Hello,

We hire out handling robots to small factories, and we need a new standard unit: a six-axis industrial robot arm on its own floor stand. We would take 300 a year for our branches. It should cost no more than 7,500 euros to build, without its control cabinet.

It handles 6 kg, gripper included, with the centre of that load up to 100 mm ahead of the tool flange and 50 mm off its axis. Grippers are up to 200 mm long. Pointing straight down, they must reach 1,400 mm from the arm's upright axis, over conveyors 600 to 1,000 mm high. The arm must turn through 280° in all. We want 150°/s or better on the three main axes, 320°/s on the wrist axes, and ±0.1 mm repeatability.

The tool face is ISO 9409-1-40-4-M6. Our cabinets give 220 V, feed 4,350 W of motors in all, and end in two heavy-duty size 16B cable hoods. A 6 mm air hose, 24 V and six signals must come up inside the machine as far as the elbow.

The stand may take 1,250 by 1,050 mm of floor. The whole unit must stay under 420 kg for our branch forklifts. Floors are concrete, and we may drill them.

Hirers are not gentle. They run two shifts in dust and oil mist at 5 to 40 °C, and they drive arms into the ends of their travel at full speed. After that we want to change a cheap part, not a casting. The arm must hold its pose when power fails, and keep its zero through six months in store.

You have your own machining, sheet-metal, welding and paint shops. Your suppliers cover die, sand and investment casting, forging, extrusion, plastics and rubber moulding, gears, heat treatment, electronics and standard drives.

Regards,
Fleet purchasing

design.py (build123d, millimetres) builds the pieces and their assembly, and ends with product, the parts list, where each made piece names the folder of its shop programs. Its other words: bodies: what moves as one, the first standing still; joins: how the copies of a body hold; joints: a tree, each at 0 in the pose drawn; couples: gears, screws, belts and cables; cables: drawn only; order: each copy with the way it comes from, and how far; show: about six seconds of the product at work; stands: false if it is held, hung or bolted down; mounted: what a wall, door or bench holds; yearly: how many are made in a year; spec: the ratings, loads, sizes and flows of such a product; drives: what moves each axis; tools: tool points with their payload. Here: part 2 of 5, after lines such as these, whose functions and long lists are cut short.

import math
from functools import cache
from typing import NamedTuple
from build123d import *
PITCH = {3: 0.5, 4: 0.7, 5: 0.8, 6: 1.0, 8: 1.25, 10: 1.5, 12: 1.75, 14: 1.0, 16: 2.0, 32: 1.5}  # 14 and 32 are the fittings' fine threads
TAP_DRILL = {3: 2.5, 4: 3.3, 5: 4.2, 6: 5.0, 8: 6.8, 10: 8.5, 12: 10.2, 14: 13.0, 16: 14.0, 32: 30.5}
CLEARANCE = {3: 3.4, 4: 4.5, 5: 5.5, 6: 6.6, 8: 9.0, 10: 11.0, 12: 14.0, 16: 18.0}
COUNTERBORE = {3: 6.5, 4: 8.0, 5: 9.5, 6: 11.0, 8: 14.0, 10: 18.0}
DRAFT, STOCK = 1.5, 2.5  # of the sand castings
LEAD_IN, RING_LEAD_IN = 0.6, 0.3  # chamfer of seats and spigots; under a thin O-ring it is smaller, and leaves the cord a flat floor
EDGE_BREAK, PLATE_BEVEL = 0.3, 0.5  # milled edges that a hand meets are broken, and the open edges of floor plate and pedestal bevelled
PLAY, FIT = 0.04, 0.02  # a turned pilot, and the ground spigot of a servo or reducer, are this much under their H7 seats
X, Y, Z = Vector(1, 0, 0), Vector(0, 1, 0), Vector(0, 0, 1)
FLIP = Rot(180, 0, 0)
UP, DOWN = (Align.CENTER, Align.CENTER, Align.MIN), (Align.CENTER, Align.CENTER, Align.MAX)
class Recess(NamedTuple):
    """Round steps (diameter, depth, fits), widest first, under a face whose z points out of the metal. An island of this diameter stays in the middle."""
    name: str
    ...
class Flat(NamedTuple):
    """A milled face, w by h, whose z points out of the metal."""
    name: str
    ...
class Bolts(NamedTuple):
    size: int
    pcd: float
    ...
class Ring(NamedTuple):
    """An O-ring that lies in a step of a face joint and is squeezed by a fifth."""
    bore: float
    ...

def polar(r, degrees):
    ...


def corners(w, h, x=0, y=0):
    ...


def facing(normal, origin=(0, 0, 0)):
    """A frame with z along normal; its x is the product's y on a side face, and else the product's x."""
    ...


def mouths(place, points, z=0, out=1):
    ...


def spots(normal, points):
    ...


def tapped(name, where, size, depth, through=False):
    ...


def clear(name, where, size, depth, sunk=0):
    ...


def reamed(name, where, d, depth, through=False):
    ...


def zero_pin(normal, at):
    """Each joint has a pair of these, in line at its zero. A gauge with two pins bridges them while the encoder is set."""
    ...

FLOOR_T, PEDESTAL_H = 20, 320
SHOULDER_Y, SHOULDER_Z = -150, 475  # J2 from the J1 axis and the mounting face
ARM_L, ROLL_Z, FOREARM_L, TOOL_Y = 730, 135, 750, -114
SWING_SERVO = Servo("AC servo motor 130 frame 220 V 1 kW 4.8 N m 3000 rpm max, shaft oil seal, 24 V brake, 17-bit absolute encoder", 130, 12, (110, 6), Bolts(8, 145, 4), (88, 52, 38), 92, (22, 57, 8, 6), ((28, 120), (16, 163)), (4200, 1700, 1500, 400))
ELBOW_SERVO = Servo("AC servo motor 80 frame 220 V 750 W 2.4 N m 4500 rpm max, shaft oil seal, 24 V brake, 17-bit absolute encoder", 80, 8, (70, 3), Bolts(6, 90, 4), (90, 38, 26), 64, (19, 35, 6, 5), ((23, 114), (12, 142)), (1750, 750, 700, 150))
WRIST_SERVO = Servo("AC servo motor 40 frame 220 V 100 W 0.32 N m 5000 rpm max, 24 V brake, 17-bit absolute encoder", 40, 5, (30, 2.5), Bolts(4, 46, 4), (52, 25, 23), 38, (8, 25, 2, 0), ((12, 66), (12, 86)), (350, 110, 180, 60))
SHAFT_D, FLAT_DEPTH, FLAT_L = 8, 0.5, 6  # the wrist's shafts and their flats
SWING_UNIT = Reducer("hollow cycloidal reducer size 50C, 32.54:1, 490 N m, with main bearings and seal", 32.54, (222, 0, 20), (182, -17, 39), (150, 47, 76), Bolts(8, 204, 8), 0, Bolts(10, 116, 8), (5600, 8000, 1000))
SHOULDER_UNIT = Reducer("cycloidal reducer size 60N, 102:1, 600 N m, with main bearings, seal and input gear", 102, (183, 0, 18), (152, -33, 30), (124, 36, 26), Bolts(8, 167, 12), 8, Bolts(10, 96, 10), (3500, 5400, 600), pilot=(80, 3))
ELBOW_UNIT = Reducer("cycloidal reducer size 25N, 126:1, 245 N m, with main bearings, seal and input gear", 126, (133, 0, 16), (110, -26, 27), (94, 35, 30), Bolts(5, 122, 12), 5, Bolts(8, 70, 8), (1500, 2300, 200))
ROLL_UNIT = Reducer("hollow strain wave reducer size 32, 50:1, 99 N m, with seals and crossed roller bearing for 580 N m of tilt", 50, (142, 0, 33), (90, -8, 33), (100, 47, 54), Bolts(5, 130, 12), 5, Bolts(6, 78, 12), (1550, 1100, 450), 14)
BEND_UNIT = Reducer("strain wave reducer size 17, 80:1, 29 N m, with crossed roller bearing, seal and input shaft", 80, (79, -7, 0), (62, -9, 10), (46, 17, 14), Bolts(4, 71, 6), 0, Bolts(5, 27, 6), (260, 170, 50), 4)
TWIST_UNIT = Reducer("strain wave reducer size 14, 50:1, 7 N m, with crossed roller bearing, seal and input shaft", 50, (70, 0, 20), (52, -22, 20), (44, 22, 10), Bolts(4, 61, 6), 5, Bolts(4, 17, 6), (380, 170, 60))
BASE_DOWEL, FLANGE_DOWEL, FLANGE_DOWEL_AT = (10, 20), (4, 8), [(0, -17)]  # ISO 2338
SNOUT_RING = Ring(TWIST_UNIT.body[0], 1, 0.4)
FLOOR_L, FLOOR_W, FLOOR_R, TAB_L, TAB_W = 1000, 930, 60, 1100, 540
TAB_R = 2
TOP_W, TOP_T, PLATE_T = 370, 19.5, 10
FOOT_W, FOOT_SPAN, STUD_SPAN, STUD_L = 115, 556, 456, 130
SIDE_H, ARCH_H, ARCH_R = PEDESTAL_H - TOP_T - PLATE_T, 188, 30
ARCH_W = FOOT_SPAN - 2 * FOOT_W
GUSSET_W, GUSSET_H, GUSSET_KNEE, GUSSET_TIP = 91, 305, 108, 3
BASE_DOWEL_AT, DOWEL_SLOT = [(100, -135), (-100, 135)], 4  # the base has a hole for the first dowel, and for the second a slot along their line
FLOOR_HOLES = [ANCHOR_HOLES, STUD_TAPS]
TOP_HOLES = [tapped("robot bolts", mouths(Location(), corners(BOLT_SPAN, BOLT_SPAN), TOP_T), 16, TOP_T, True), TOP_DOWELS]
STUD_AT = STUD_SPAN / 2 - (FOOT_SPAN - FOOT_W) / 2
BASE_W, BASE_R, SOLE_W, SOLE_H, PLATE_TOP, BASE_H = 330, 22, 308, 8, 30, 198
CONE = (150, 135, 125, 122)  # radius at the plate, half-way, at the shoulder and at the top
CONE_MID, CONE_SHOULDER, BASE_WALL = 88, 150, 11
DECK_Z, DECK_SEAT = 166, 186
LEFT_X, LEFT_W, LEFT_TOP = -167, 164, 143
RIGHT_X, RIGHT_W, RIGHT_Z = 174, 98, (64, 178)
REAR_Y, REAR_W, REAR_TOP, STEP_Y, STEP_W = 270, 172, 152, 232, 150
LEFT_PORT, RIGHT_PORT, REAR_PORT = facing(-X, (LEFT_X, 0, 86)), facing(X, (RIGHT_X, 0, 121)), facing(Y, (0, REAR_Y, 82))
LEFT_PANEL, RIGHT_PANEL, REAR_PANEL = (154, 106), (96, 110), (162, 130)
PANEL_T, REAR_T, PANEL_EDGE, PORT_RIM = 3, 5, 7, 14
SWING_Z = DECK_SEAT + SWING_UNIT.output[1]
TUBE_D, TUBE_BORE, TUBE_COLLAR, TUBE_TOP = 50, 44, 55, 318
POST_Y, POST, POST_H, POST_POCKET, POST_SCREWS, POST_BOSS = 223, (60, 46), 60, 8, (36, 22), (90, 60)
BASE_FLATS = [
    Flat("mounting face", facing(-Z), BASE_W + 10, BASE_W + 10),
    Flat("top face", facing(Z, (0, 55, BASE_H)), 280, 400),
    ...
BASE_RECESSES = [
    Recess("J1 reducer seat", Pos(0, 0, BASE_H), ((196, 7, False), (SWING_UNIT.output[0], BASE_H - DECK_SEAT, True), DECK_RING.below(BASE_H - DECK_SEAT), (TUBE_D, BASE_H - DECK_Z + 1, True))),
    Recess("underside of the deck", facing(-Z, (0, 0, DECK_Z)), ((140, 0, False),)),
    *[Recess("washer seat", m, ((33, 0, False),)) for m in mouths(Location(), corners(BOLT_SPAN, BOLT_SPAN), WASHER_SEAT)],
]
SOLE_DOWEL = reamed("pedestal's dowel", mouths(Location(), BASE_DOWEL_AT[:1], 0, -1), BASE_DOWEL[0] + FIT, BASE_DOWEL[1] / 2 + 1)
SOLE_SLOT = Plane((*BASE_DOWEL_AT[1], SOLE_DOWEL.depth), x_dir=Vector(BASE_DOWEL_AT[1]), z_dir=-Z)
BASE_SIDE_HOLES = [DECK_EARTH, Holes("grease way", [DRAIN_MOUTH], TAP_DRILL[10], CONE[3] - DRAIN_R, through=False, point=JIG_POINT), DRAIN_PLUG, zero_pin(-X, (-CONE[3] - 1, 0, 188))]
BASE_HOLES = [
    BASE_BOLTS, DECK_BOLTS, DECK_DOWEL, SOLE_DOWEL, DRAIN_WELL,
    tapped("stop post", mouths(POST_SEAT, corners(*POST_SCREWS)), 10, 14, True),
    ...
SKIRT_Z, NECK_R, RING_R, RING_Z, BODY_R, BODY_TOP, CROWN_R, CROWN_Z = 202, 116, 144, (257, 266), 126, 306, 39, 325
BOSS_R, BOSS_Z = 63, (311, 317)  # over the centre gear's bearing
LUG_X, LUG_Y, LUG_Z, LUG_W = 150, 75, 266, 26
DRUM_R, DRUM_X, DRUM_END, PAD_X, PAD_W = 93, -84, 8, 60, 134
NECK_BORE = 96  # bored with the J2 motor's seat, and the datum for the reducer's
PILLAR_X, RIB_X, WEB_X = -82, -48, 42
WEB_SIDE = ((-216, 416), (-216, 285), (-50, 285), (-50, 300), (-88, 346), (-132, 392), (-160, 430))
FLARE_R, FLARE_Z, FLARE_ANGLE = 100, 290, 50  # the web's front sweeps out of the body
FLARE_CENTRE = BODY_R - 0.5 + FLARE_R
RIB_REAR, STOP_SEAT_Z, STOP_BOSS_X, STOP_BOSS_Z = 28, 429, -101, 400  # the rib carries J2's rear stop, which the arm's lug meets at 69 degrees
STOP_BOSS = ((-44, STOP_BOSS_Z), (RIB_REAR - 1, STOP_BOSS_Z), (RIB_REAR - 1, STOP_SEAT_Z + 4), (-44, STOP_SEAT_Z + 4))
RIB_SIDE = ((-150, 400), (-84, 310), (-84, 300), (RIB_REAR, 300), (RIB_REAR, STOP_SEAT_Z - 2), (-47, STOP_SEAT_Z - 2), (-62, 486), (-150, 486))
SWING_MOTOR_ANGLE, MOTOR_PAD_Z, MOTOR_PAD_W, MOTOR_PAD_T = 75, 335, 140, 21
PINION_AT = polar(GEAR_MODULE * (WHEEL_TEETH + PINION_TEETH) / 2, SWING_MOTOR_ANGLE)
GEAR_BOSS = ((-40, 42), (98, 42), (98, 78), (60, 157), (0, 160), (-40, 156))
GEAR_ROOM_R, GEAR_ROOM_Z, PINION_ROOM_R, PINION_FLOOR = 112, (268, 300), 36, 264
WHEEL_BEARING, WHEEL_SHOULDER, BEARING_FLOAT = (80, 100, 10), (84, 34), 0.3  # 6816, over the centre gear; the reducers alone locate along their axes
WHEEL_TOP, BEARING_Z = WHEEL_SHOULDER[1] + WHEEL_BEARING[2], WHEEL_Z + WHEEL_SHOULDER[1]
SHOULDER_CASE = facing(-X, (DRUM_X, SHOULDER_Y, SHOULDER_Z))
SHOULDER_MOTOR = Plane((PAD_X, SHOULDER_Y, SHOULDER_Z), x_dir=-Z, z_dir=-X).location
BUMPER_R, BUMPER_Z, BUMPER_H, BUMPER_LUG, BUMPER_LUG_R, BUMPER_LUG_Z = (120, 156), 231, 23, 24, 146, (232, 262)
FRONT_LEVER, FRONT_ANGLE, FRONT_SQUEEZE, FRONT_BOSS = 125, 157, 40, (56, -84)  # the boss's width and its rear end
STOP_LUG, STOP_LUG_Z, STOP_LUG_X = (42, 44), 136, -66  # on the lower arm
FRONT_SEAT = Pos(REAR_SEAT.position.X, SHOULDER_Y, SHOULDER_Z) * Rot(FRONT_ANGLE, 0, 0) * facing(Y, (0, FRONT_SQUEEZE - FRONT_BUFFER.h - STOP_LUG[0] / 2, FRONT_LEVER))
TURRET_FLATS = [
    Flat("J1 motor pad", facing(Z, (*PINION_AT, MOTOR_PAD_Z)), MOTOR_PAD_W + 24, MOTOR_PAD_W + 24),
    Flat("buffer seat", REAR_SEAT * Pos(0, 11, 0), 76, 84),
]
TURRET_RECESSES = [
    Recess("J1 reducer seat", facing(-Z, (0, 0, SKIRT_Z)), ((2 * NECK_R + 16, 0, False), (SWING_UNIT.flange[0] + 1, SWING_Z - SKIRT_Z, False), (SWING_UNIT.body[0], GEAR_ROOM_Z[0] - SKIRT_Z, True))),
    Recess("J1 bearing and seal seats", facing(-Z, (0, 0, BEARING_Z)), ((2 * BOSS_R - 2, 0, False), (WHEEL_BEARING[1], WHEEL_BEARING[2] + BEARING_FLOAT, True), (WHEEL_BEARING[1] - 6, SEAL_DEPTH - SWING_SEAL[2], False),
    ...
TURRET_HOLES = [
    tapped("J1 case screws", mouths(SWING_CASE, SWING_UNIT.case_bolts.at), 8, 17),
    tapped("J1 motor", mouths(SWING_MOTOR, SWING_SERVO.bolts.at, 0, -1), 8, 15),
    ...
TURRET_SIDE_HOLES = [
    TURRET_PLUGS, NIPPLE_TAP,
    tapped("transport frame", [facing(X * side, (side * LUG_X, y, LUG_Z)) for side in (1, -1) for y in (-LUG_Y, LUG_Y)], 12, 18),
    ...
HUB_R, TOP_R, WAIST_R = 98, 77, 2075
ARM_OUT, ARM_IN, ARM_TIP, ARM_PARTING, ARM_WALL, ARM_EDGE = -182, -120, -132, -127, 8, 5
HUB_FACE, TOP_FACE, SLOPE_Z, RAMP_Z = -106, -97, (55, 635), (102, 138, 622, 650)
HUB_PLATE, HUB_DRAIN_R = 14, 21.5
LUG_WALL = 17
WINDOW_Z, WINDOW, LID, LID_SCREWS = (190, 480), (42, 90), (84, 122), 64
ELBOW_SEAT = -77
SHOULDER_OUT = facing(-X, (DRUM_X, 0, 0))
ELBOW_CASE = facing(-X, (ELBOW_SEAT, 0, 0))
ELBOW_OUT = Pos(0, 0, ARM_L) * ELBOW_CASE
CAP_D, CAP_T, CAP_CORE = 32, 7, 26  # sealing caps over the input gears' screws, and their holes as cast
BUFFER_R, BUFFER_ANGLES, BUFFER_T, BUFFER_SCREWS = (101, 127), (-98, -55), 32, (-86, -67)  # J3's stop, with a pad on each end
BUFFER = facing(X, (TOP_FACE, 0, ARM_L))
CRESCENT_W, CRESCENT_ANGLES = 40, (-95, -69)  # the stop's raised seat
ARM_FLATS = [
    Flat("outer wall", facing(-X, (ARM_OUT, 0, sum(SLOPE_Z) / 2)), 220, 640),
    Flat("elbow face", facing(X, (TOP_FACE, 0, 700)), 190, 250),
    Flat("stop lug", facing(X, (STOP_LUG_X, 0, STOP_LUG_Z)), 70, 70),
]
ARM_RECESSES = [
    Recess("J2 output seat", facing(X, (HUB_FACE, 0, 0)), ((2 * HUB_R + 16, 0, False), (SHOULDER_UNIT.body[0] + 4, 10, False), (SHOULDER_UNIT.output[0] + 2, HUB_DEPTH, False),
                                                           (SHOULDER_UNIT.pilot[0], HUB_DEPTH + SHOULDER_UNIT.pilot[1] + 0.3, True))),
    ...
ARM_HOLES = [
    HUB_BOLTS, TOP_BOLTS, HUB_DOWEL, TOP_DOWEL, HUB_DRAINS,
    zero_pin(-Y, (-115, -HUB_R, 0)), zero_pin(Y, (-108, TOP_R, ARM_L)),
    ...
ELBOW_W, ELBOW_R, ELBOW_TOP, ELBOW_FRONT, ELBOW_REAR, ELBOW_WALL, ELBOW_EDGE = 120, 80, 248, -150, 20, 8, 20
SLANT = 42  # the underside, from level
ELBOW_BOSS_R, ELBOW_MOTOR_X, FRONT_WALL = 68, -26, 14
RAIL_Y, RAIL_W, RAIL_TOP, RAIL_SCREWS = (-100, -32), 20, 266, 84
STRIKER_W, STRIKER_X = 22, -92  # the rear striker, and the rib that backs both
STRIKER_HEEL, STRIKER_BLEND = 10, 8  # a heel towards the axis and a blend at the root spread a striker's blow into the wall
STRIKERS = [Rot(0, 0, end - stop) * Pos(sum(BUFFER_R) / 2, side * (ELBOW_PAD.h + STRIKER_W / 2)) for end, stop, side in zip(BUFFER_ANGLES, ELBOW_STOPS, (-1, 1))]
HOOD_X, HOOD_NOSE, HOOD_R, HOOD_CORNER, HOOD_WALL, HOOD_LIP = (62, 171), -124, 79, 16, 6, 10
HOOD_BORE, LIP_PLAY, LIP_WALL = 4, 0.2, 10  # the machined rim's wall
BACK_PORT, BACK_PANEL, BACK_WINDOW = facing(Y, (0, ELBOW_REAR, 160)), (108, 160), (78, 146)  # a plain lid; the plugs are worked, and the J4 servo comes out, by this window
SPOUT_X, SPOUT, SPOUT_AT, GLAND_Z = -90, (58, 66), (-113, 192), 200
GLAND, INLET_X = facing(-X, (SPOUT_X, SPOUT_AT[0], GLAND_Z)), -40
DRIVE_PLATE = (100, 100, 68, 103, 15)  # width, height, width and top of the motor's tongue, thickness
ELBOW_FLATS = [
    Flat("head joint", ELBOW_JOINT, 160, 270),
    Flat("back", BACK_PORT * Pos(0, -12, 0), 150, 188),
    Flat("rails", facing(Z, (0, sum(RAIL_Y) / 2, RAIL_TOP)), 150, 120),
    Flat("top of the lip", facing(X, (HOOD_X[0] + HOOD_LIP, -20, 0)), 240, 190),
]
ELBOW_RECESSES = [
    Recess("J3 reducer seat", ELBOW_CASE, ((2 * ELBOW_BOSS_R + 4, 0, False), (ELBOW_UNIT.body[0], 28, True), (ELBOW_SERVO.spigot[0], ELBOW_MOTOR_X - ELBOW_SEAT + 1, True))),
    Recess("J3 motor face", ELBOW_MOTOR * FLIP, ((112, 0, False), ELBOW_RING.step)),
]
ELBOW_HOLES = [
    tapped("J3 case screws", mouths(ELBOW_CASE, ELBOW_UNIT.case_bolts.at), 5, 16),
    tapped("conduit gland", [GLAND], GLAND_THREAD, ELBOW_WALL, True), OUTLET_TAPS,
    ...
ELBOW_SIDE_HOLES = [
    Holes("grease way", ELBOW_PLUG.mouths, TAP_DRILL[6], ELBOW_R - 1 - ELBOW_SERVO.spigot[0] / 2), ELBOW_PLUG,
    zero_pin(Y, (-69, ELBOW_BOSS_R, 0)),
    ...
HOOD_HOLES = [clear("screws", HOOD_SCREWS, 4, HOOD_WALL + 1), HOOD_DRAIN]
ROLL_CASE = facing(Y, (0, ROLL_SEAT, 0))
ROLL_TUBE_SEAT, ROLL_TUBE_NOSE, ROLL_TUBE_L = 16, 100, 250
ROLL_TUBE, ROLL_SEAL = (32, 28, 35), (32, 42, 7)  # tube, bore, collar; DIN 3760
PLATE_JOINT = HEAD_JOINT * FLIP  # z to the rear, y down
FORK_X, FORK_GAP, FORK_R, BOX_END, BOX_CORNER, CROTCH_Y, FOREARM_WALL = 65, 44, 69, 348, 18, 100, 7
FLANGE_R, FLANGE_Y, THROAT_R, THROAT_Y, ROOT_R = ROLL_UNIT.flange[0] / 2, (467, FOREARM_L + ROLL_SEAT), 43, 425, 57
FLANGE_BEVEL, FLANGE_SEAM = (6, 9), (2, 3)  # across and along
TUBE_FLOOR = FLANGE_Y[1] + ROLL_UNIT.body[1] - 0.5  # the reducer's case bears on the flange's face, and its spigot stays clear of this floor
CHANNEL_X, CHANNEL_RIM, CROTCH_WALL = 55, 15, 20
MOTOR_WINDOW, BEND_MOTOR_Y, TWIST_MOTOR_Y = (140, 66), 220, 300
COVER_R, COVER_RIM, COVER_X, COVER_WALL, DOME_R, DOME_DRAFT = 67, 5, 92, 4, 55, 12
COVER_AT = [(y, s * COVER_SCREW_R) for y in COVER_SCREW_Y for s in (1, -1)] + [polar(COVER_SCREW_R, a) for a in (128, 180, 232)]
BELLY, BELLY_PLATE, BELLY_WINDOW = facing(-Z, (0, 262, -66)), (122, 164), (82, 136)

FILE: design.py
BELLY_AT = [(x, y) for x in (-54, 54) for y in (-72, 0, 72)]
ROLL_FLANGE = Pos(0, FOREARM_L, 0) * ROLL_CASE
BEND_CASE = facing(-X, (CHANNEL_X, 0, 0))
BEARING_SIDE = facing(-X, (-CHANNEL_X, 0, 0))
WRIST_BEARING, RETAINER, RETAINER_BOLTS = (55, 72, 9), (92, 68, 2), Bolts(4, 82, 4)  # bearing 6811
WEDGE_W, WEDGE_TIP = 28, 83  # J5's stop in the crotch, which the wrist's pads meet flat
MOTOR_PLATE, SLOT_AT, SLOT_TRAVEL = (54, 100, 5), corners(28, 84, -3), (2.5, 9)  # travel to tension the belt, and to lift it over the flanges
BEND_MOTOR = Plane((CHANNEL_X, BEND_MOTOR_Y, 0), x_dir=-Z, z_dir=X).location
TWIST_MOTOR = Plane((-CHANNEL_X, TWIST_MOTOR_Y, 0), x_dir=-Z, z_dir=-X).location
MOTOR_PLATES = [facing(X, (CHANNEL_X, BEND_MOTOR_Y, 0)), facing(-X, (-CHANNEL_X, TWIST_MOTOR_Y, 0))]
COVERS = [facing(X, (FORK_X, 0, 0)), facing(-X, (-FORK_X, 0, 0))]
FORK_WEB = CHANNEL_X - FORK_GAP
FOREARM_FLATS = [*[Flat("cover joint", c * Pos(140, 0, 0), 440, 170) for c in COVERS], Flat("belly", BELLY, 160, 176)]
FOREARM_RECESSES = [
    Recess("J5 reducer seat", BEND_CASE * FLIP, ((BEND_UNIT.body[0], FORK_WEB + 1, True),)),
    Recess("wrist bearing seat", BEARING_SIDE, ((WRIST_BEARING[1], WRIST_BEARING[2] + 2 * BEARING_FLOAT, True), (RETAINER[1], FORK_WEB + 1, False))),
    Recess("J4 reducer seat", ROLL_FLANGE, ((2 * FLANGE_R + 6, 0, False), (ROLL_UNIT.body[0], FLANGE_Y[1] - TUBE_FLOOR, True), (ROLL_TUBE[0], FLANGE_Y[1] - TUBE_FLOOR + ROLL_TUBE_SEAT + 2, True))),
    Recess("seam", ROLL_FLANGE * Pos(0, 0, -FLANGE_SEAM[1]), ((2 * FLANGE_R + 6, 0, False),), 2 * (FLANGE_R - FLANGE_SEAM[0])),
]
FOREARM_HOLES = [
    *[tapped("cover screws", mouths(c, COVER_AT), 4, 9) for c in COVERS],
    *[tapped("motor plate", mouths(p, SLOT_AT), 4, FORK_WEB + 1, True) for p in MOTOR_PLATES],
    tapped("J5 case screws", mouths(BEND_CASE, BEND_UNIT.case_bolts.at, 0, -1), 4, FORK_WEB, True),
    tapped("bearing retainer", mouths(BEARING_SIDE, RETAINER_BOLTS.at), 4, FORK_WEB, True),
    tapped("belly plate", mouths(BELLY, BELLY_AT), 4, 8.5),
    tapped("J4 case screws", mouths(ROLL_FLANGE, ROLL_UNIT.case_bolts.at), 5, 14),
]
# In the flange's front: three holes to jack it off the reducer, four for a switch bracket, and two screws that are the switch's dogs. All are drilled from the joint face.
FLANGE_T = FLANGE_Y[1] - FLANGE_Y[0]
JACK_TAPS = tapped("jacking screws", mouths(ROLL_FLANGE, [polar(57, a) for a in (0, 120, 240)]), 6, FLANGE_T + 2, True)
BRACKET_HOLES = clear("switch bracket", mouths(ROLL_FLANGE, [polar(52, a) for a in (-26, -15, 15, 26)]), 3, FLANGE_T + 2)
DOG_TAP = tapped("switch dogs", mouths(ROLL_FLANGE, [polar(56, a) for a in (-72, 72)]), 5, FLANGE_T + 2, True)
STRIKER_TAP = tapped("roll striker", spots(Z, [(0, FLANGE_Y[1] - 11, FLANGE_R)]), 10, 18)._replace(sink=(COUNTERBORE[10], 1))  # on top of the flange, opposite J4's stop
FOREARM_SIDE_HOLES = [zero_pin(-X, (-FLANGE_R, FLANGE_Y[1] - 11, 0)), zero_pin(Z, (-52, 0, FORK_R - 1)), JACK_TAPS, BRACKET_HOLES, DOG_TAP, STRIKER_TAP]
COVER_BOLTS = clear("screws", mouths(Location(), COVER_AT, 0, -1), 4, COVER_RIM)
COVER_FLATS = [Flat("joint face", facing(-Z, (140, 0, 0)), 440, 170)]
MOTOR_TAPS = tapped("motor", mouths(Location(), WRIST_SERVO.bolts.at, MOTOR_PLATE[2]), 4, MOTOR_PLATE[2], True)
# HTD 5M pulleys and 9 mm belts
BELT_PITCH, PULLEY_TEETH, BELT_W, BELT_BACK, PITCH_LINE, GROOVE_D, GROOVE_DEPTH, TIP_R = 5, 24, 9, 1.7, 0.57, 3.2, 2.2, 0.4
PULLEY_R = round(BELT_PITCH * PULLEY_TEETH / (2 * math.pi) - PITCH_LINE, 2)
PULLEY_X, NOSE_D, PULLEY_HUB, PULLEY_RIM, RIM_SEAT = 66, 11, 22, 44, 26
PULLEY_Z = (1, 7, 8, 18, 20)  # nose, hub, flange, teeth, end
PULLEY_SCREW_Z = 4
PULLEY_TAP = tapped("set screw", spots(-X, [(-PULLEY_HUB / 2, 0, PULLEY_SCREW_Z)]), 3, (PULLEY_HUB - SHAFT_D) / 2 + 1, True)

# ---------------------------------------------------------------- wrist
BARREL_R, BARREL_X, SNOUT_R, SNOUT_STEP, SNOUT_END_R, SNOUT_Y = 53, 42, 41, -64, 38, -78
WRIST_ROOM_R, WRIST_ROOM_X = 43, (-28, 25.5)
PAD_SIZE, PAD_Y, PAD_Z, PAD_SCREWS = (22, 48, 9), -55, 45, 26
TRUNNION_PILOT, TRUNNION_END, TRUNNION_COLLAR, TRUNNION_BOLTS = 36, 31, 59, Bolts(4, 44, 4)
TRUNNION_RING, TRUNNION_FLOAT = Ring(TRUNNION_PILOT, 1, 0.4), 0.3  # the trunnion centres itself in its bearing before its screws are tightened
SHAFT_BEARING, SHAFT_SEAL, SHAFT_WAY = (8, 19, 6), (10, 16, 4), 13  # 698, and a lip seal between the two
SHAFT_SEAL_Z = PULLEY_X - SHAFT_BEARING[2] - 1 - SHAFT_SEAL[2]
BEVEL_MODULE, BEVEL_TEETH, BEVEL_FACE, BEVEL_HUB = 1.5, 20, 6, 24  # mitre gears
BEVEL_SCREW_Z = 25
CROSS_SHAFT_X, SHAFT_FLATS, SHAFT_KEYS = (14, 85), (BEVEL_SCREW_Z, PULLEY_X + PULLEY_SCREW_Z), (23, 76)
TRUNNION = facing(-X)
TWIST_CASE = facing(-Y, (0, SNOUT_Y, 0))
PADS = [Rot(0, turn, 0) * Pos(0, PAD_Y, PAD_Z) for turn in (0, 180)]
PAD_AT = [(0, -PAD_SCREWS / 2), (0, PAD_SCREWS / 2)]
PAD_BOLTS = clear("screws", mouths(Location(), PAD_AT, PAD_SIZE[2]), 4, PAD_SIZE[2], 4.5)
BEND_OUT_X = CHANNEL_X - BEND_UNIT.output[1]
WRIST_FLATS = [Flat("pad seat", pad * Pos(0, -7, 0), 26, PAD_SIZE[1] + 22, 6.5) for pad in PADS]
WRIST_RECESSES = [
    Recess("J5 output seat", facing(X, (BARREL_X, 0, 0)), ((2 * BARREL_R + 4, 0, False), (BEND_UNIT.output[0], BARREL_X - BEND_OUT_X, True))),
    Recess("trunnion seat", facing(-X, (-BARREL_X, 0, 0)), ((2 * BARREL_R + 4, 0, False), TRUNNION_RING.step, (TRUNNION_PILOT, BARREL_X + WRIST_ROOM_X[0] + 1, True)), lead=RING_LEAD_IN),
    Recess("J5 screw face", facing(-X, (WRIST_ROOM_X[1] + STOCK, 0, 0)), ((TRUNNION_PILOT - 0.2, 0, False),)),
    Recess("J6 reducer seat", TWIST_CASE, ((2 * SNOUT_END_R + 4, 0, False), SNOUT_RING.step, (TWIST_UNIT.body[0], 24, True)), lead=RING_LEAD_IN),
]
BEND_OUT_BOLTS = clear("J5 output screws", mouths(BEND_CASE, BEND_UNIT.out_bolts.at, BEND_UNIT.output[1], -1), BEND_UNIT.out_bolts.size, BEND_OUT_X - WRIST_ROOM_X[1])
WRIST_HOLES = [
    BEND_OUT_BOLTS,
    tapped("trunnion", mouths(TRUNNION, TRUNNION_BOLTS.at, BARREL_X), 4, BARREL_X + WRIST_ROOM_X[0] + 1, True),
    tapped("J6 case screws", mouths(TWIST_CASE, TWIST_UNIT.case_bolts.at), 4, 12),
    tapped("pads", [m for pad in PADS for m in mouths(pad, PAD_AT)], 4, 7),
]
WRIST_PLUGS = tapped("grease inlet and outlet", [Rot(a, 0, 0) * facing(Y, (x, BARREL_R + 0.5, 0)) for a, x in ((10, 14), (-70, -14))], 6, 14, True)
WRIST_SIDE_HOLES = [WRIST_PLUGS, zero_pin(Z, (-34, 0, BARREL_R)), zero_pin(-X, (-SNOUT_END_R, SNOUT_Y + 6, 0))]
TRUNNION_HOLES = clear("screws", mouths(Location(), TRUNNION_BOLTS.at, PULLEY_X), 4, PULLEY_X - BARREL_X, 8)
# Tool flange ISO 9409-1-40-4-M6
TOOL_D, TOOL_RECESS, TOOL_DEPTH, TOOL_BOLTS, TOOL_PIN = 50, 25, 10.5, Bolts(6, 40, 4), 6
TOOL_PILOT = TWIST_UNIT.output[2]
TOOL_T = SNOUT_Y - TWIST_UNIT.output[1] - TOOL_Y
TOOL_SCREWS = clear("J6 output screws", mouths(Location(), TWIST_UNIT.out_bolts.at, TOOL_T - TOOL_DEPTH), 4, TOOL_T - TOOL_DEPTH)
TOOL_HOLES = [
    TOOL_SCREWS,
    tapped("tool screws", mouths(Location(), TOOL_BOLTS.at, TOOL_T), TOOL_BOLTS.size, TOOL_T, True),
    reamed("tool dowel", mouths(Location(), [(0, TOOL_BOLTS.pcd / 2)], TOOL_T), TOOL_PIN, TOOL_T, True),
]
TOOL_DOWEL = reamed("J6 dowel", mouths(Location(), FLANGE_DOWEL_AT, 0, -1), FLANGE_DOWEL[0] - FIT, FLANGE_DOWEL[1] / 2)
TOOL_SIDE_HOLES = [TOOL_DOWEL, zero_pin(-X, (-TOOL_D / 2, 0, TOOL_T / 2))]


# ================================================================ features
def section(points, plane=Plane.XZ):
    """A closed outline through points, on a plane."""
    with BuildSketch(plane) as outline:
        with BuildLine():
            Polyline(*points, close=True)
        make_face()
    return outline.sketch


def hull(circles, plane=Plane.XY, inset=0):
    """The outline round circles (x, y, r), which run counter-clockwise."""
    circles = [(x, y, r - inset) for x, y, r in circles]
    pairs = list(zip(circles, circles[1:] + circles[:1]))
    ways = [math.degrees(math.atan2(b[1] - a[1], b[0] - a[0]) - math.acos((a[2] - b[2]) / math.dist(a[:2], b[:2]))) for a, b in pairs]
    with BuildSketch(plane) as outline:
        with BuildLine():
            for (a, b), way, onward in zip(pairs, ways, ways[1:] + ways[:1]):
                Line(Vector(a[:2]) + polar(a[2], way), Vector(b[:2]) + polar(b[2], way))
                CenterArc(b[:2], b[2], way, (onward - way) % 360)
        make_face()
    return outline.sketch


def oblong(plane, w, h, r, x=0, y=0):
    return hull([(*p, r) for p in corners(w - 2 * r, h - 2 * r, x, y)], plane)


def disc(plane, r, x=0, y=0):
    with BuildSketch(plane) as outline:
        with Locations((x, y)):
            Circle(r)
    return outline.sketch


def draw(outline, way, length, taper=DRAFT, mode=Mode.ADD):
    """Extrudes an outline along way, with draft."""
    face = outline.faces()[0]
    extrude(face if face.normal_at().dot(way) > 0 else -face, length, taper=taper, mode=mode)


def draw_sideways(outline, left, right, taper=DRAFT, mode=Mode.ADD):
    """Extrudes an outline on the parting to both sides."""
    draw(outline, -X, left, taper, mode)
    draw(outline, X, right, taper, mode)


def turned(points):
    """A solid of revolution about z, through (radius, z)."""
    return Solid.revolve(section(points).face(), 360, Axis.Z)


def hole_room(h):
    """The room of one hole. A blind one has its tap drill's or reamer's run-out and ends in the drill's point."""
    r, top = h.d / 2, 1
    side = [(0, top), (h.sink[0] / 2, top), (h.sink[0] / 2, -h.sink[1]), (r, -h.sink[1])] if h.sink[0] else [(0, top), (r, top)]
    if h.through:
        return turned([*side, (r, -h.depth - 1), (0, -h.depth - 1)])
    core, end = pilot(h)
    run_out = [(core / 2, -h.depth), (core / 2, -end)] if end > h.depth else []
    return turned([*side, (r, -h.depth), *run_out, (0, -end - core / 2 / math.tan(math.radians(h.point / 2)))])


def pilot(h):
    """Diameter and depth of a hole's drill; it runs on past a tap or reamer."""
    if h.kind == "drill":
        return h.d, h.depth
    return (TAP_DRILL[h.d], h.depth + 3 * PITCH[h.d]) if h.kind == "tap" else (round(h.d - 0.2, 1), h.depth + 0.6)


def drill(*patterns):
    rooms = [mouth * room for h in patterns for room in [hole_room(h)] for mouth in h.mouths]
    add(rooms, mode=Mode.SUBTRACT)


def recess_room(recess):
    points, level, c = [(recess.island / 2, 2 * STOCK)], 2 * STOCK, recess.lead
    for d, depth, fits in recess.steps:
        mouth = min(level, 0)
        points += [(d / 2 + c, level)] * (fits and level > 0) + ([(d / 2 + c, mouth), (d / 2, mouth - c)] if fits else [(d / 2, level)]) + [(d / 2, -depth)]
        level = -depth
    return recess.place * turned([*points, (recess.island / 2, level)])


def flat_room(flat):
    return flat.place * Solid.extrude(oblong(Plane.XY, flat.w, flat.h, flat.r).face(), (0, 0, 4 * STOCK))


def machine(flats, recesses, *holes):
    for room in [*map(flat_room, flats), *map(recess_room, recesses)]:
        add(room, mode=Mode.SUBTRACT)
    drill(*holes)


def top_edges(part, axis):
    return part.faces().sort_by(axis)[-1].edges()


def blend(part, r):
    """Fillets the corner where the last feature meets the rest."""
    fillet(part.edges(Select.NEW), r)


def inside_corners(part):
    """The edges at which two faces meet in a hollow angle."""
    sides = {}
    for face in part.faces():
        for edge in face.edges():
            sides.setdefault(edge, []).append(face.normal_at(edge @ 0.5))
    solid = part.solid()
    return ShapeList(e for e, n in sides.items() if len(n) == 2 and n[0].get_angle(n[1]) > 15 and solid.is_inside(e @ 0.5 + (n[0] - n[1]).normalized() * 0.2))


def cast_hollow(place, points, r=3):
    """Takes a round pocket out of a casting; its inner corners are rounded."""
    with BuildSketch(Plane.XZ) as outline:
        add(section(points, Plane.XY))
        fillet(outline.vertices().filter_by_position(Axis.X, 1, 1000), r)
    add(place * Solid.revolve(outline.sketch.face(), 360, Axis.Z), mode=Mode.SUBTRACT)


# ================================================================ floor plate and pedestal
def make_floor_plate():
    with BuildPart() as plate:
        with BuildSketch():
            RectangleRounded(FLOOR_L, FLOOR_W, FLOOR_R)
            RectangleRounded(TAB_L, TAB_W, TAB_R)
        extrude(amount=FLOOR_T)
        chamfer(top_edges(plate, Axis.Z), PLATE_BEVEL)
        drill(*FLOOR_HOLES)
    return plate.part


def make_pedestal_top():
    with BuildPart() as top:
        Box(TOP_W, TOP_W, TOP_T, align=UP)
        chamfer(top_edges(top, Axis.Z), PLATE_BEVEL)
        drill(*TOP_HOLES)
    return top.part


def make_pedestal_side():
    """The four sides follow each other round, each butting against the next."""
    with BuildPart() as side:
        with BuildSketch():
            with Locations((-PLATE_T / 2, SIDE_H / 2)):
                Rectangle(TOP_W - PLATE_T, SIDE_H)
            RectangleRounded(ARCH_W, 2 * ARCH_H, ARCH_R, mode=Mode.SUBTRACT)
        extrude(amount=PLATE_T)
    return side.part


def gusset_blank():
    with BuildPart() as blank:
        extrude(section([(0, 0), (GUSSET_W, 0), (GUSSET_W, GUSSET_KNEE), (GUSSET_TIP, GUSSET_H), (0, GUSSET_H)], Plane.XY), PLATE_T)
    return blank.part


def make_gusset():
    with BuildPart() as gusset:
        add(gusset_blank())
        chamfer(gusset.edges().filter_by(Plane.XY).filter_by(lambda e: e.center().X > GUSSET_TIP and e.center().Y > 1), PLATE_BEVEL)
    return gusset.part


def make_foot():
    with BuildPart() as foot:
        with BuildSketch():
            RectangleRounded(FOOT_W, FOOT_W, 3)
            with Locations((STUD_AT, STUD_AT)):
                Circle(CLEARANCE[12] / 2, mode=Mode.SUBTRACT)
        extrude(amount=PLATE_T)
    return foot.part


# ================================================================ base
def cone(wall, foot, top):
    """The base's bell, wall under its skin."""
    with BuildSketch(Plane.XZ) as outline:
        with BuildLine():
            ThreePointArc((CONE[0] - wall, PLATE_TOP), (CONE[1] - wall, CONE_MID), (CONE[2] - wall, CONE_SHOULDER))
            Polyline((CONE[2] - wall, CONE_SHOULDER), (CONE[3] - wall, top), (0, top), (0, foot), (CONE[0] - wall + 1, foot), (CONE[0] - wall, PLATE_TOP))
        make_face()
        fillet(outline.vertices().group_by(Axis.Y)[-1].sort_by(Axis.X)[-1], 4)
    return outline.sketch


def base_box(z0, z1, w, h, x, y, edge=5):
    """One of the boxes round the bell."""
    with BuildPart() as box:
        draw(oblong(Plane.XY.offset(z0), w, h, edge + 4, x, y), Z, z1 - z0)
        fillet(top_edges(box, Axis.Z), edge)
    return box.part


@cache
def base_skin():
    reach = STOCK + 3.5
    with BuildPart() as skin:
        draw(oblong(Plane.XY.offset(SOLE_H), BASE_W, BASE_W, BASE_R), Z, PLATE_TOP - SOLE_H)
        fillet(top_edges(skin, Axis.Z), 4)
        draw(oblong(Plane.XY.offset(SOLE_H), SOLE_W, SOLE_W, BASE_R), -Z, SOLE_H + STOCK)
        revolve(cone(0, SOLE_H, BASE_H + STOCK), Axis.Z)
        fillet(skin.edges().filter_by(GeomType.CIRCLE).filter_by(lambda e: abs(e.radius - CONE[0]) < 0.1), 7)
        add(base_box(SOLE_H, LEFT_TOP, 100, LEFT_W + 4, LEFT_X - reach + 50, 0))
        add(base_box(RIGHT_Z[0], RIGHT_Z[1], 100, RIGHT_W + 4, RIGHT_X + reach - 50, 0))
        add(base_box(SOLE_H, REAR_TOP, REAR_W + 4, 200, 0, REAR_Y + reach - 100))
        add(base_box(REAR_TOP - 10, BASE_H + STOCK + 0.5, STEP_W, 160, 0, STEP_Y - 80))
        add(base_box(REAR_TOP - 10, BASE_H + STOCK + 0.5, *POST_BOSS, 0, POST_Y))
        for side in (-1, 1):
            fillet(inside_corners(skin.part).filter_by(lambda e: side * e.center().X > REAR_W / 2 + 5 and abs(e.center().Y) < REAR_W / 2 and e.center().Z > SOLE_H + 1), 5)
        revolve(section([(0, BASE_H + STOCK + 1), (95, BASE_H + STOCK + 1), (93, BASE_H - 7 + STOCK), (72, BASE_H - 7 + STOCK), (70, DECK_SEAT + STOCK), (0, DECK_SEAT + STOCK)]), Axis.Z, mode=Mode.SUBTRACT)
    return skin.part


@cache
def base_room():
    """The hollow, open below and at the three ports"""
    with BuildPart() as room:
        revolve(cone(BASE_WALL, -30, DECK_Z - STOCK), Axis.Z)
        draw(disc(Plane.XY.offset(DECK_Z - 10), TUBE_D / 2 - STOCK), Z, 60)
        for port, (w, h), depth in ((LEFT_PORT, LEFT_PANEL, 75), (RIGHT_PORT, RIGHT_PANEL, 85), (REAR_PORT, REAR_PANEL, 190)):
            extrude(oblong(Plane(port).offset(20), w - 2 * PORT_RIM, h - 2 * PORT_RIM, 10), -depth - 20)
        extrude(oblong(Plane(REAR_PORT).offset(-18), REAR_W - 22, REAR_TOP - SOLE_H - 22, 8, 0, 2), -170)
        draw(oblong(Plane.XY.offset(REAR_TOP - 20), STEP_W - 22, STEP_Y - 11 - CONE[3], 10, 0, (STEP_Y - 11 + CONE[3]) / 2), Z, BASE_H - 22 - REAR_TOP + 20)
        draw(oblong(Plane.XY.offset(REAR_TOP - 20), POST_BOSS[0] - 2 * BASE_WALL, POST_BOSS[1] - 2 * BASE_WALL, 10, 0, POST_Y), Z, BASE_H - 22 - REAR_TOP + 20)
    return room.part


def dowel_slot():
    with BuildSketch(SOLE_SLOT) as outline:
        SlotCenterToCenter(DOWEL_SLOT, SOLE_DOWEL.d)
    return outline.sketch


def make_base():
    with BuildPart() as base:
        add(base_skin())
        add(base_room(), mode=Mode.SUBTRACT)
        machine(BASE_FLATS, BASE_RECESSES, *BASE_HOLES, *BASE_SIDE_HOLES)
        extrude(dowel_slot(), SOLE_DOWEL.depth, mode=Mode.SUBTRACT)
    return base.part


# ================================================================ turret
def rounded(points, plane, r):
    """An outline through points, with round corners."""
    with BuildSketch(plane) as outline:
        with BuildLine():
            Polyline(*points, close=True)
        make_face()
        fillet(outline.vertices(), r)
    return outline.sketch


def turret_body():
    with BuildPart() as body:
        with BuildSketch(Plane.XZ) as outline:
            with BuildLine():
                Polyline((0, SKIRT_Z - 6), (NECK_R, SKIRT_Z - STOCK), (NECK_R, RING_Z[0] - 2), (RING_R, RING_Z[0]), (RING_R, RING_Z[1]), (BODY_R, RING_Z[1] + 2),
                         (BODY_R, BODY_TOP), (BOSS_R + 3, BOSS_Z[0]), (BOSS_R - 3, BOSS_Z[1]), (CROWN_R + 3, CROWN_Z - 6), (CROWN_R - 3, CROWN_Z), (0, CROWN_Z + 1), close=True)
            make_face()
            fillet(outline.vertices().filter_by_position(Axis.Y, RING_Z[0] - 3, RING_Z[1] + 3), 3)
            fillet(outline.vertices().filter_by_position(Axis.Y, BODY_TOP - 1, BODY_TOP + 1), 9)
        revolve(axis=Axis.Z)
    return body.part


def front_boss(plane, grow=0):
    """The side of the boss under J2's forward buffer."""
    low, high = ((FRONT_SEAT * Pos(0, side * (FRONT_BOSS[0] / 2 + grow), STOCK + grow)).position for side in (-1, 1))
    return rounded([(low.Y, low.Z), (FRONT_BOSS[1], low.Z), (FRONT_BOSS[1], high.Z), (high.Y, high.Z)], plane, 4)


def turret_cheek():
    """The shoulder drum with its motor pad, on a leaning web and a rib."""
    with BuildPart() as cheek:
        draw_sideways(disc(Plane.YZ, DRUM_R, SHOULDER_Y, SHOULDER_Z), STOCK - DRUM_X, DRUM_END, 1.1)
        fillet(top_edges(cheek, Axis.X), 6)
        draw(oblong(Plane.YZ, PAD_W, PAD_W, 18, SHOULDER_Y, SHOULDER_Z), X, PAD_X + STOCK)
        with BuildPart() as web:
            with BuildSketch(Plane.YZ) as outline:
                add(section(WEB_SIDE, Plane.XY))
                fillet(outline.vertices().filter_by_position(Axis.Y, 330, 400), 90)
            draw_sideways(outline.sketch, -PILLAR_X, WEB_X, 1.1)
            with BuildSketch(Plane.XZ) as flare:
                with BuildLine():
                    sweep_out = CenterArc((FLARE_CENTRE, FLARE_Z), FLARE_R, 180, -FLARE_ANGLE)
                    lean = PolarLine(sweep_out @ 1, 120, 90 - FLARE_ANGLE)
                    Polyline(lean @ 1, (0, (lean @ 1).Y), (0, FLARE_Z), sweep_out @ 0)
                make_face()
            revolve(flare.sketch, Axis.Z, mode=Mode.INTERSECT)
            fillet(top_edges(web, Axis.X).filter_by(lambda e: e.geom_type not in (GeomType.LINE, GeomType.CIRCLE) and e.center().Z < 410), 8)
        draw(rounded(RIB_SIDE, Plane.YZ.offset(RIB_X), 4), -X, RIB_X - PILLAR_X)
        for boss in (rounded(STOP_BOSS, Plane.YZ.offset(RIB_X), 4), front_boss(Plane.YZ.offset(RIB_X))):
            draw(boss, -X, RIB_X - STOP_BOSS_X)
        draw(oblong(Plane.YZ.offset(-2), 20, 24, 4, SHOULDER_Y + 68, SHOULDER_Z + 68), X, 16)  # boss for a limit switch
        draw(oblong(Plane.YZ.offset(-2), 20, 24, 4, SHOULDER_Y + 68, SHOULDER_Z + 68), -X, 16)
    return cheek.part


@cache
def turret_skin():
    with BuildPart() as skin:
        add(turret_body())
        for y in (-LUG_Y, LUG_Y):
            draw_sideways(oblong(Plane.YZ, LUG_W, LUG_W, 5, y, LUG_Z), LUG_X, LUG_X, 1.1)
        with BuildPart() as lug:
            draw_sideways(oblong(Plane.YZ, 40, BUMPER_LUG_Z[1] - BUMPER_LUG_Z[0], 5, 20 - BUMPER_LUG_R, sum(BUMPER_LUG_Z) / 2), BUMPER_LUG / 2, BUMPER_LUG / 2, 1.1)
            fillet(top_edges(lug, Axis.X) + lug.faces().sort_by(Axis.X)[0].edges(), 3.5)
        with BuildPart():
            extrude(rounded(GEAR_BOSS, Plane.XY.offset(RING_Z[0] - 3), 22), MOTOR_PAD_Z - RING_Z[0] - 8)
            for side in (-1, 1):
                split(bisect_by=Plane((0, 0, RING_Z[0] - 1.5), z_dir=Z.rotate(Axis.Y, side * DRAFT)))
        thick = MOTOR_PAD_T + 2 * STOCK
        draw_sideways(oblong(Plane.YZ, MOTOR_PAD_W + 3, thick + 1, 4, PINION_AT[1], MOTOR_PAD_Z - MOTOR_PAD_T + thick / 2 - 1), MOTOR_PAD_W / 2 - PINION_AT[0] + 2, MOTOR_PAD_W / 2 + PINION_AT[0], 1.1)
        add(turret_cheek())
        bore = SHOULDER_UNIT.body[0] / 2 - STOCK
        cast_hollow(SHOULDER_CASE, [(0, 12), (bore, 12), (bore - 2, -72), (0, -72)], 8)
        neck = NECK_BORE / 2 - STOCK
        add(SHOULDER_CASE * turned([(0, -70), (neck, -70), (neck - 0.5, DRUM_X), (0, DRUM_X)]), mode=Mode.SUBTRACT)
        add(SHOULDER_MOTOR * turned([(0, -4), (neck + 1, -4), (neck - 0.5, PAD_X), (0, PAD_X)]), mode=Mode.SUBTRACT)
    return skin.part


@cache
def turret_room():
    """The room of the J1 reducer and its gears"""
    skirt, seat, tube = SWING_UNIT.flange[0] / 2 - STOCK, SWING_UNIT.body[0] / 2 - STOCK, TUBE_D / 2
    bearing, face = WHEEL_BEARING[1] / 2 - STOCK, BEARING_Z - STOCK
    with BuildPart() as room:
        with BuildSketch(Plane.XZ) as outline:
            add(section([(0, 160), (skirt, 162), (skirt, SWING_Z - STOCK - 1), (seat, SWING_Z - STOCK), (seat, GEAR_ROOM_Z[0] - 6), (GEAR_ROOM_R, GEAR_ROOM_Z[0]), (GEAR_ROOM_R, GEAR_ROOM_Z[1] - 3),
                         (BOSS_R - 3, GEAR_ROOM_Z[1] - 1), (BOSS_R - 6, face), (bearing, face), (bearing - 3, face + WHEEL_BEARING[2]), (tube, face + WHEEL_BEARING[2] + 2),
                         (tube, CROWN_Z + 20), (0, CROWN_Z + 21)], Plane.XY))
            fillet(outline.vertices().filter_by_position(Axis.X, GEAR_ROOM_R - 1, GEAR_ROOM_R + 1), 5)
        revolve(axis=Axis.Z)
        mouth = SWING_SERVO.spigot[0] / 2 - STOCK
        add(Pos(*PINION_AT) * turned([(0, PINION_FLOOR), (PINION_ROOM_R - 4, PINION_FLOOR), (PINION_ROOM_R, PINION_FLOOR + 4), (PINION_ROOM_R, MOTOR_PAD_Z - 22), (mouth, MOTOR_PAD_Z - 9), (mouth, MOTOR_PAD_Z + 25), (0, MOTOR_PAD_Z + 25)]))
    return room.part


def make_turret():
    with BuildPart() as turret:
        add(turret_skin())
        add(turret_room(), mode=Mode.SUBTRACT)
        machine(TURRET_FLATS, TURRET_RECESSES, *TURRET_HOLES, *TURRET_SIDE_HOLES)
    return turret.part

# ================================================================ lower arm
def arm_outline(plane, inset=0):
    """Two hubs, joined by hollow arcs that touch both."""
    a, b = WAIST_R + HUB_R, WAIST_R + TOP_R
    z = (a * a - b * b + ARM_L ** 2) / (2 * ARM_L)
    centre, top = Vector(math.sqrt(a * a - z * z), z), Vector(0, ARM_L)
    low, high = centre * ((HUB_R - inset) / a), top + (centre - top) * ((TOP_R - inset) / b)
    with BuildSketch(plane) as outline:
        with BuildLine():
            ThreePointArc((-low.X, low.Y), (0, inset - HUB_R), low)
            ThreePointArc(low, (centre.X - WAIST_R - inset, z), high)
            ThreePointArc(high, (0, ARM_L + TOP_R - inset), (-high.X, high.Y))
            ThreePointArc((-high.X, high.Y), (WAIST_R + inset - centre.X, z), (-low.X, low.Y))
        make_face()
    return outline.sketch


@cache
def arm_skin():
    foot, crown = -HUB_R - 4, ARM_L + TOP_R + 4
    with BuildPart() as skin:
        draw_sideways(arm_outline(Plane.YZ.offset(ARM_PARTING)), 62, 34)
        with BuildSketch(Plane.XZ) as side:
            add(section([(ARM_TIP, foot), (HUB_FACE + STOCK, foot), (HUB_FACE + STOCK, RAMP_Z[0]), (ARM_IN, RAMP_Z[1]), (ARM_IN, RAMP_Z[2]), (TOP_FACE + STOCK, RAMP_Z[3]), (TOP_FACE + STOCK, crown),
                         (ARM_TIP, crown), (ARM_OUT - STOCK, SLOPE_Z[1]), (ARM_OUT - STOCK, SLOPE_Z[0])], Plane.XY))
            fillet(side.vertices().filter_by_position(Axis.Y, 0, RAMP_Z[1] + 1) + side.vertices().filter_by_position(Axis.Y, SLOPE_Z[1] - 1, SLOPE_Z[1] + 1), 40)
            fillet(side.vertices().filter_by_position(Axis.Y, RAMP_Z[2] - 1, RAMP_Z[3] + 1).filter_by_position(Axis.X, ARM_PARTING, 0), 12)
        extrude(amount=HUB_R + 10, both=True, mode=Mode.INTERSECT)
        rims = [e for e in skin.edges() if abs(e.center().X - ARM_PARTING) > 0.5 and abs(e.tangent_at(0.5).X) < 0.95 and not (e.geom_type == GeomType.LINE and abs(e.tangent_at(0.5).Y) > 0.999)]
        fillet(rims, ARM_EDGE)
        draw(oblong(Plane.YZ.offset(ARM_PARTING), *STOP_LUG, 7, 0, STOP_LUG_Z), X, STOP_LUG_X + STOCK - ARM_PARTING)
        blend(skin, 4)
        with BuildSketch(Plane(BUFFER).offset(ARM_PARTING - TOP_FACE)) as crescent:
            (y0, z0), (y1, z1) = (polar(sum(BUFFER_R) / 2, a) for a in CRESCENT_ANGLES)
            SlotArc(Edge.make_circle(sum(BUFFER_R) / 2, Plane.XY, *CRESCENT_ANGLES), CRESCENT_W)
            add(section([(y0 - CRESCENT_W / 2, z0), (y1 + CRESCENT_W / 2, z1), (y1 + CRESCENT_W / 2, -TOP_R), (y0 - CRESCENT_W / 2, -TOP_R)], Plane.XY))
        draw(crescent.sketch, X, TOP_FACE + STOCK - ARM_PARTING)
        for place, unit in ((SHOULDER_OUT, SHOULDER_UNIT), (ELBOW_OUT, ELBOW_UNIT)):
            floor, r = unit.output[1] + HUB_PLATE + STOCK, unit.out_bolts.pcd / 2 + 15
            cast_hollow(place, [(0, floor), (r, floor), (r + 2, floor + 60), (0, floor + 60)], 4)
            floor, r = unit.output[1] - STOCK, unit.output[0] / 2 - STOCK
            cast_hollow(place, [(0, floor), (r - 1, floor), (r, floor - 25), (0, floor - 25)])
            draw_sideways(disc(Plane.YZ.offset(ARM_PARTING), CAP_CORE / 2, 0, place.position.Z), 20, 20, -DRAFT, Mode.SUBTRACT)
    return skin.part


@cache
def arm_room():
    """The hollow between the hubs, open at two windows in the outer wall"""
    low, high, inner, outer = 84, 668, ARM_IN - ARM_WALL, ARM_OUT + ARM_WALL
    with BuildPart() as room:
        draw_sideways(arm_outline(Plane.YZ.offset(inner - 2), ARM_WALL), 50, 6)
        extrude(rounded([(ARM_IN - LUG_WALL, low), (ARM_IN - LUG_WALL, STOP_LUG_Z + 30), (inner, STOP_LUG_Z + 70), (inner, high), (outer + 12, high), (outer, SLOPE_Z[1] - 4), (outer, low)], Plane.XZ, 8), HUB_R, both=True, mode=Mode.INTERSECT)
        for z in WINDOW_Z:
            draw(oblong(Plane.YZ.offset(outer + 2), WINDOW[0] + 1, WINDOW[1] + 1, 19, 0, z), -X, 40)
    return room.part


def make_lower_arm():
    with BuildPart() as arm:
        add(arm_skin())
        add(arm_room(), mode=Mode.SUBTRACT)
        machine(ARM_FLATS, ARM_RECESSES, *ARM_HOLES)
    return arm.part


# ================================================================ elbow
def slant_z(y, r=ELBOW_R):
    """Height of the slanted underside that touches a circle r about J3."""
    return -r / math.cos(math.radians(SLANT)) - y * math.tan(math.radians(SLANT))


def elbow_outline(plane, r, front, rear, top):
    touch, meet = Vector(polar(r, 270 - SLANT)), Vector(rear, math.sqrt(r * r - rear * rear))
    with BuildSketch(plane) as outline:
        with BuildLine():
            Polyline(meet, (rear, top), (front, top), (front, slant_z(front, r)), touch)
            ThreePointArc(touch, (r, 0), meet)
        make_face()
        fillet(outline.vertices().sort_by_distance(meet)[0], 5)
    return outline.sketch


def hood_outline(plane, inset=0):
    nose, r = HOOD_NOSE + HOOD_CORNER, HOOD_CORNER
    return hull([(0, 0, HOOD_R), (nose, HOOD_R - r, r), (nose, slant_z(nose, HOOD_R - r), r)], plane, inset)


def drive_plate_outline(plane, grow=0):
    w, h, tongue, top, _ = DRIVE_PLATE
    w, h, tongue, top = w / 2 + grow, h / 2 + grow, tongue / 2 + grow, top + grow
    return rounded([(w, h), (-w, h), (-w, -h), (-tongue, -h), (-tongue, -top), (tongue, -top), (tongue, -h), (w, -h)], plane, 7)


def striker_outline(plane):
    """The two strikers, and the rib that joins their backs."""
    half = (STRIKER_W + 1) / 2
    heel = -half - STRIKER_HEEL
    front, rear = ([(striker * Pos(x, back * y)).position for x, y in ((half, half), (half, -half), (heel, -half), (heel, half))] for striker, back in zip(STRIKERS, (-1, 1)))
    with BuildSketch(plane) as outline:
        Polygon(*front, *reversed(rear), align=None)
        for points, r in ((front[:3] + rear[:3], 4), ((front[3], rear[3]), 2 * STRIKER_BLEND)):
            fillet([outline.vertices().sort_by_distance(p)[0] for p in points], r)
    return outline.sketch


@cache
def elbow_skin():
    half, reach = ELBOW_W / 2, STOCK + 1
    with BuildPart() as skin:
        draw_sideways(elbow_outline(Plane.YZ, ELBOW_R, ELBOW_FRONT - reach, ELBOW_REAR + reach, ELBOW_TOP + 1), half, half, 1.1)
        fillet(skin.edges().filter_by(Axis.Y).group_by(Axis.Z)[-2], ELBOW_EDGE)
        for y in RAIL_Y:
            draw_sideways(oblong(Plane.YZ, RAIL_W + 2, 36, 3, y, RAIL_TOP + reach - 18), half - 2, half - 2, 1.1)
        draw(disc(Plane.YZ.offset(1 - half), ELBOW_BOSS_R), -X, STOCK - ELBOW_SEAT - half + 1)
        blend(skin, 3)
        with BuildPart() as spout:
            draw(oblong(Plane.YZ.offset(1 - half), SPOUT[0] + 1, SPOUT[1] + 1, 16, *SPOUT_AT), -X, 1 - SPOUT_X - half)
            fillet(spout.faces().sort_by(Axis.X)[0].edges(), 3)
        blend(skin, 3)
        draw(striker_outline(Plane.YZ.offset(1 - half)), -X, 1 - STRIKER_X - half)
        blend(skin, STRIKER_BLEND)
        draw(hood_outline(Plane.YZ.offset(half), 0.5), X, HOOD_X[0] + HOOD_LIP + STOCK - half)
        seat, bore = ELBOW_UNIT.body[0] / 2 - STOCK, ELBOW_SERVO.spigot[0] / 2 - STOCK
        cast_hollow(ELBOW_CASE, [(0, 8), (seat, 8), (seat - 1, STOCK - 28), (0, STOCK - 28)])
    return skin.part


@cache
def elbow_room():
    """The hollow, open to the head, the back, the hood and the J3 reducer"""
    half = ELBOW_W / 2 - ELBOW_WALL
    with BuildPart() as room:
        draw_sideways(elbow_outline(Plane.YZ, ELBOW_R - ELBOW_WALL, ELBOW_FRONT + FRONT_WALL, ELBOW_REAR - FRONT_WALL, ELBOW_TOP + 1 - ELBOW_WALL), half, half, 1.1)
        fillet(room.edges().filter_by(Axis.Y).group_by(Axis.Z)[-2], 20)
        draw(disc(Plane.YZ.offset(-half - 1), 63), X, ELBOW_MOTOR_X + STOCK + half + 1, mode=Mode.SUBTRACT)
        draw(oblong(Plane.YZ.offset(-half - 1), 30, 18, 4, ELBOW_R - 10), X, INLET_X + 10 + half + 1, mode=Mode.SUBTRACT)  # bridge for the grease way
        draw(disc(Plane.YZ, ELBOW_SERVO.spigot[0] / 2 - STOCK), -X, 100)
        draw(oblong(Plane.YZ.offset(1 - half), SPOUT[0] - 2 * ELBOW_WALL + 1, SPOUT[1] - 2 * ELBOW_WALL + 1, 9, *SPOUT_AT), -X, 1 - SPOUT_X - ELBOW_WALL - half)
        draw(hood_outline(Plane.YZ.offset(half - 2), HOOD_BORE + LIP_WALL), X, 45, 1.1)
        extrude(drive_plate_outline(Plane(Pos(0, 0, ROLL_Z) * PLATE_JOINT).offset(-30), 1 - STOCK), 30 + FRONT_WALL + 3)
        extrude(oblong(Plane(BACK_PORT).offset(30), *BACK_WINDOW, 8), -30 - FRONT_WALL - 3)
    return room.part


def make_elbow_housing():
    with BuildPart() as elbow:
        add(elbow_skin())
        add(elbow_room(), mode=Mode.SUBTRACT)
        with BuildSketch(Plane.YZ.offset(HOOD_X[0])):
            add(hood_outline(Plane.XY, -5))
            add(hood_outline(Plane.XY, HOOD_BORE + LIP_PLAY), mode=Mode.SUBTRACT)
        extrude(amount=20, mode=Mode.SUBTRACT)
        extrude(drive_plate_outline(Plane(Pos(0, 0, ROLL_Z) * PLATE_JOINT), 1), FRONT_WALL + 3, mode=Mode.SUBTRACT)
        machine(ELBOW_FLATS, ELBOW_RECESSES, *ELBOW_HOLES, *ELBOW_SIDE_HOLES)
    return elbow.part


@cache
def hood_casting():
    rim, length = Plane.YZ.offset(HOOD_X[0] - STOCK), HOOD_X[1] - HOOD_X[0] + STOCK
    with BuildPart() as hood:
        draw(hood_outline(rim), X, length, 1.4)
        fillet(top_edges(hood, Axis.X), 5)
        with BuildPart(mode=Mode.SUBTRACT) as room:
            draw(hood_outline(rim, HOOD_WALL), X, length - HOOD_WALL + 1, 1)
            fillet(top_edges(room, Axis.X), 3)
    return hood.part


def make_motor_hood():
    with BuildPart() as hood:
        add(hood_casting())
        split(bisect_by=Plane.YZ.offset(HOOD_X[0]))
        extrude(hood_outline(Plane.YZ.offset(HOOD_X[0]), HOOD_BORE), HOOD_LIP + 1, mode=Mode.SUBTRACT)
        drill(*HOOD_HOLES)
    return hood.part
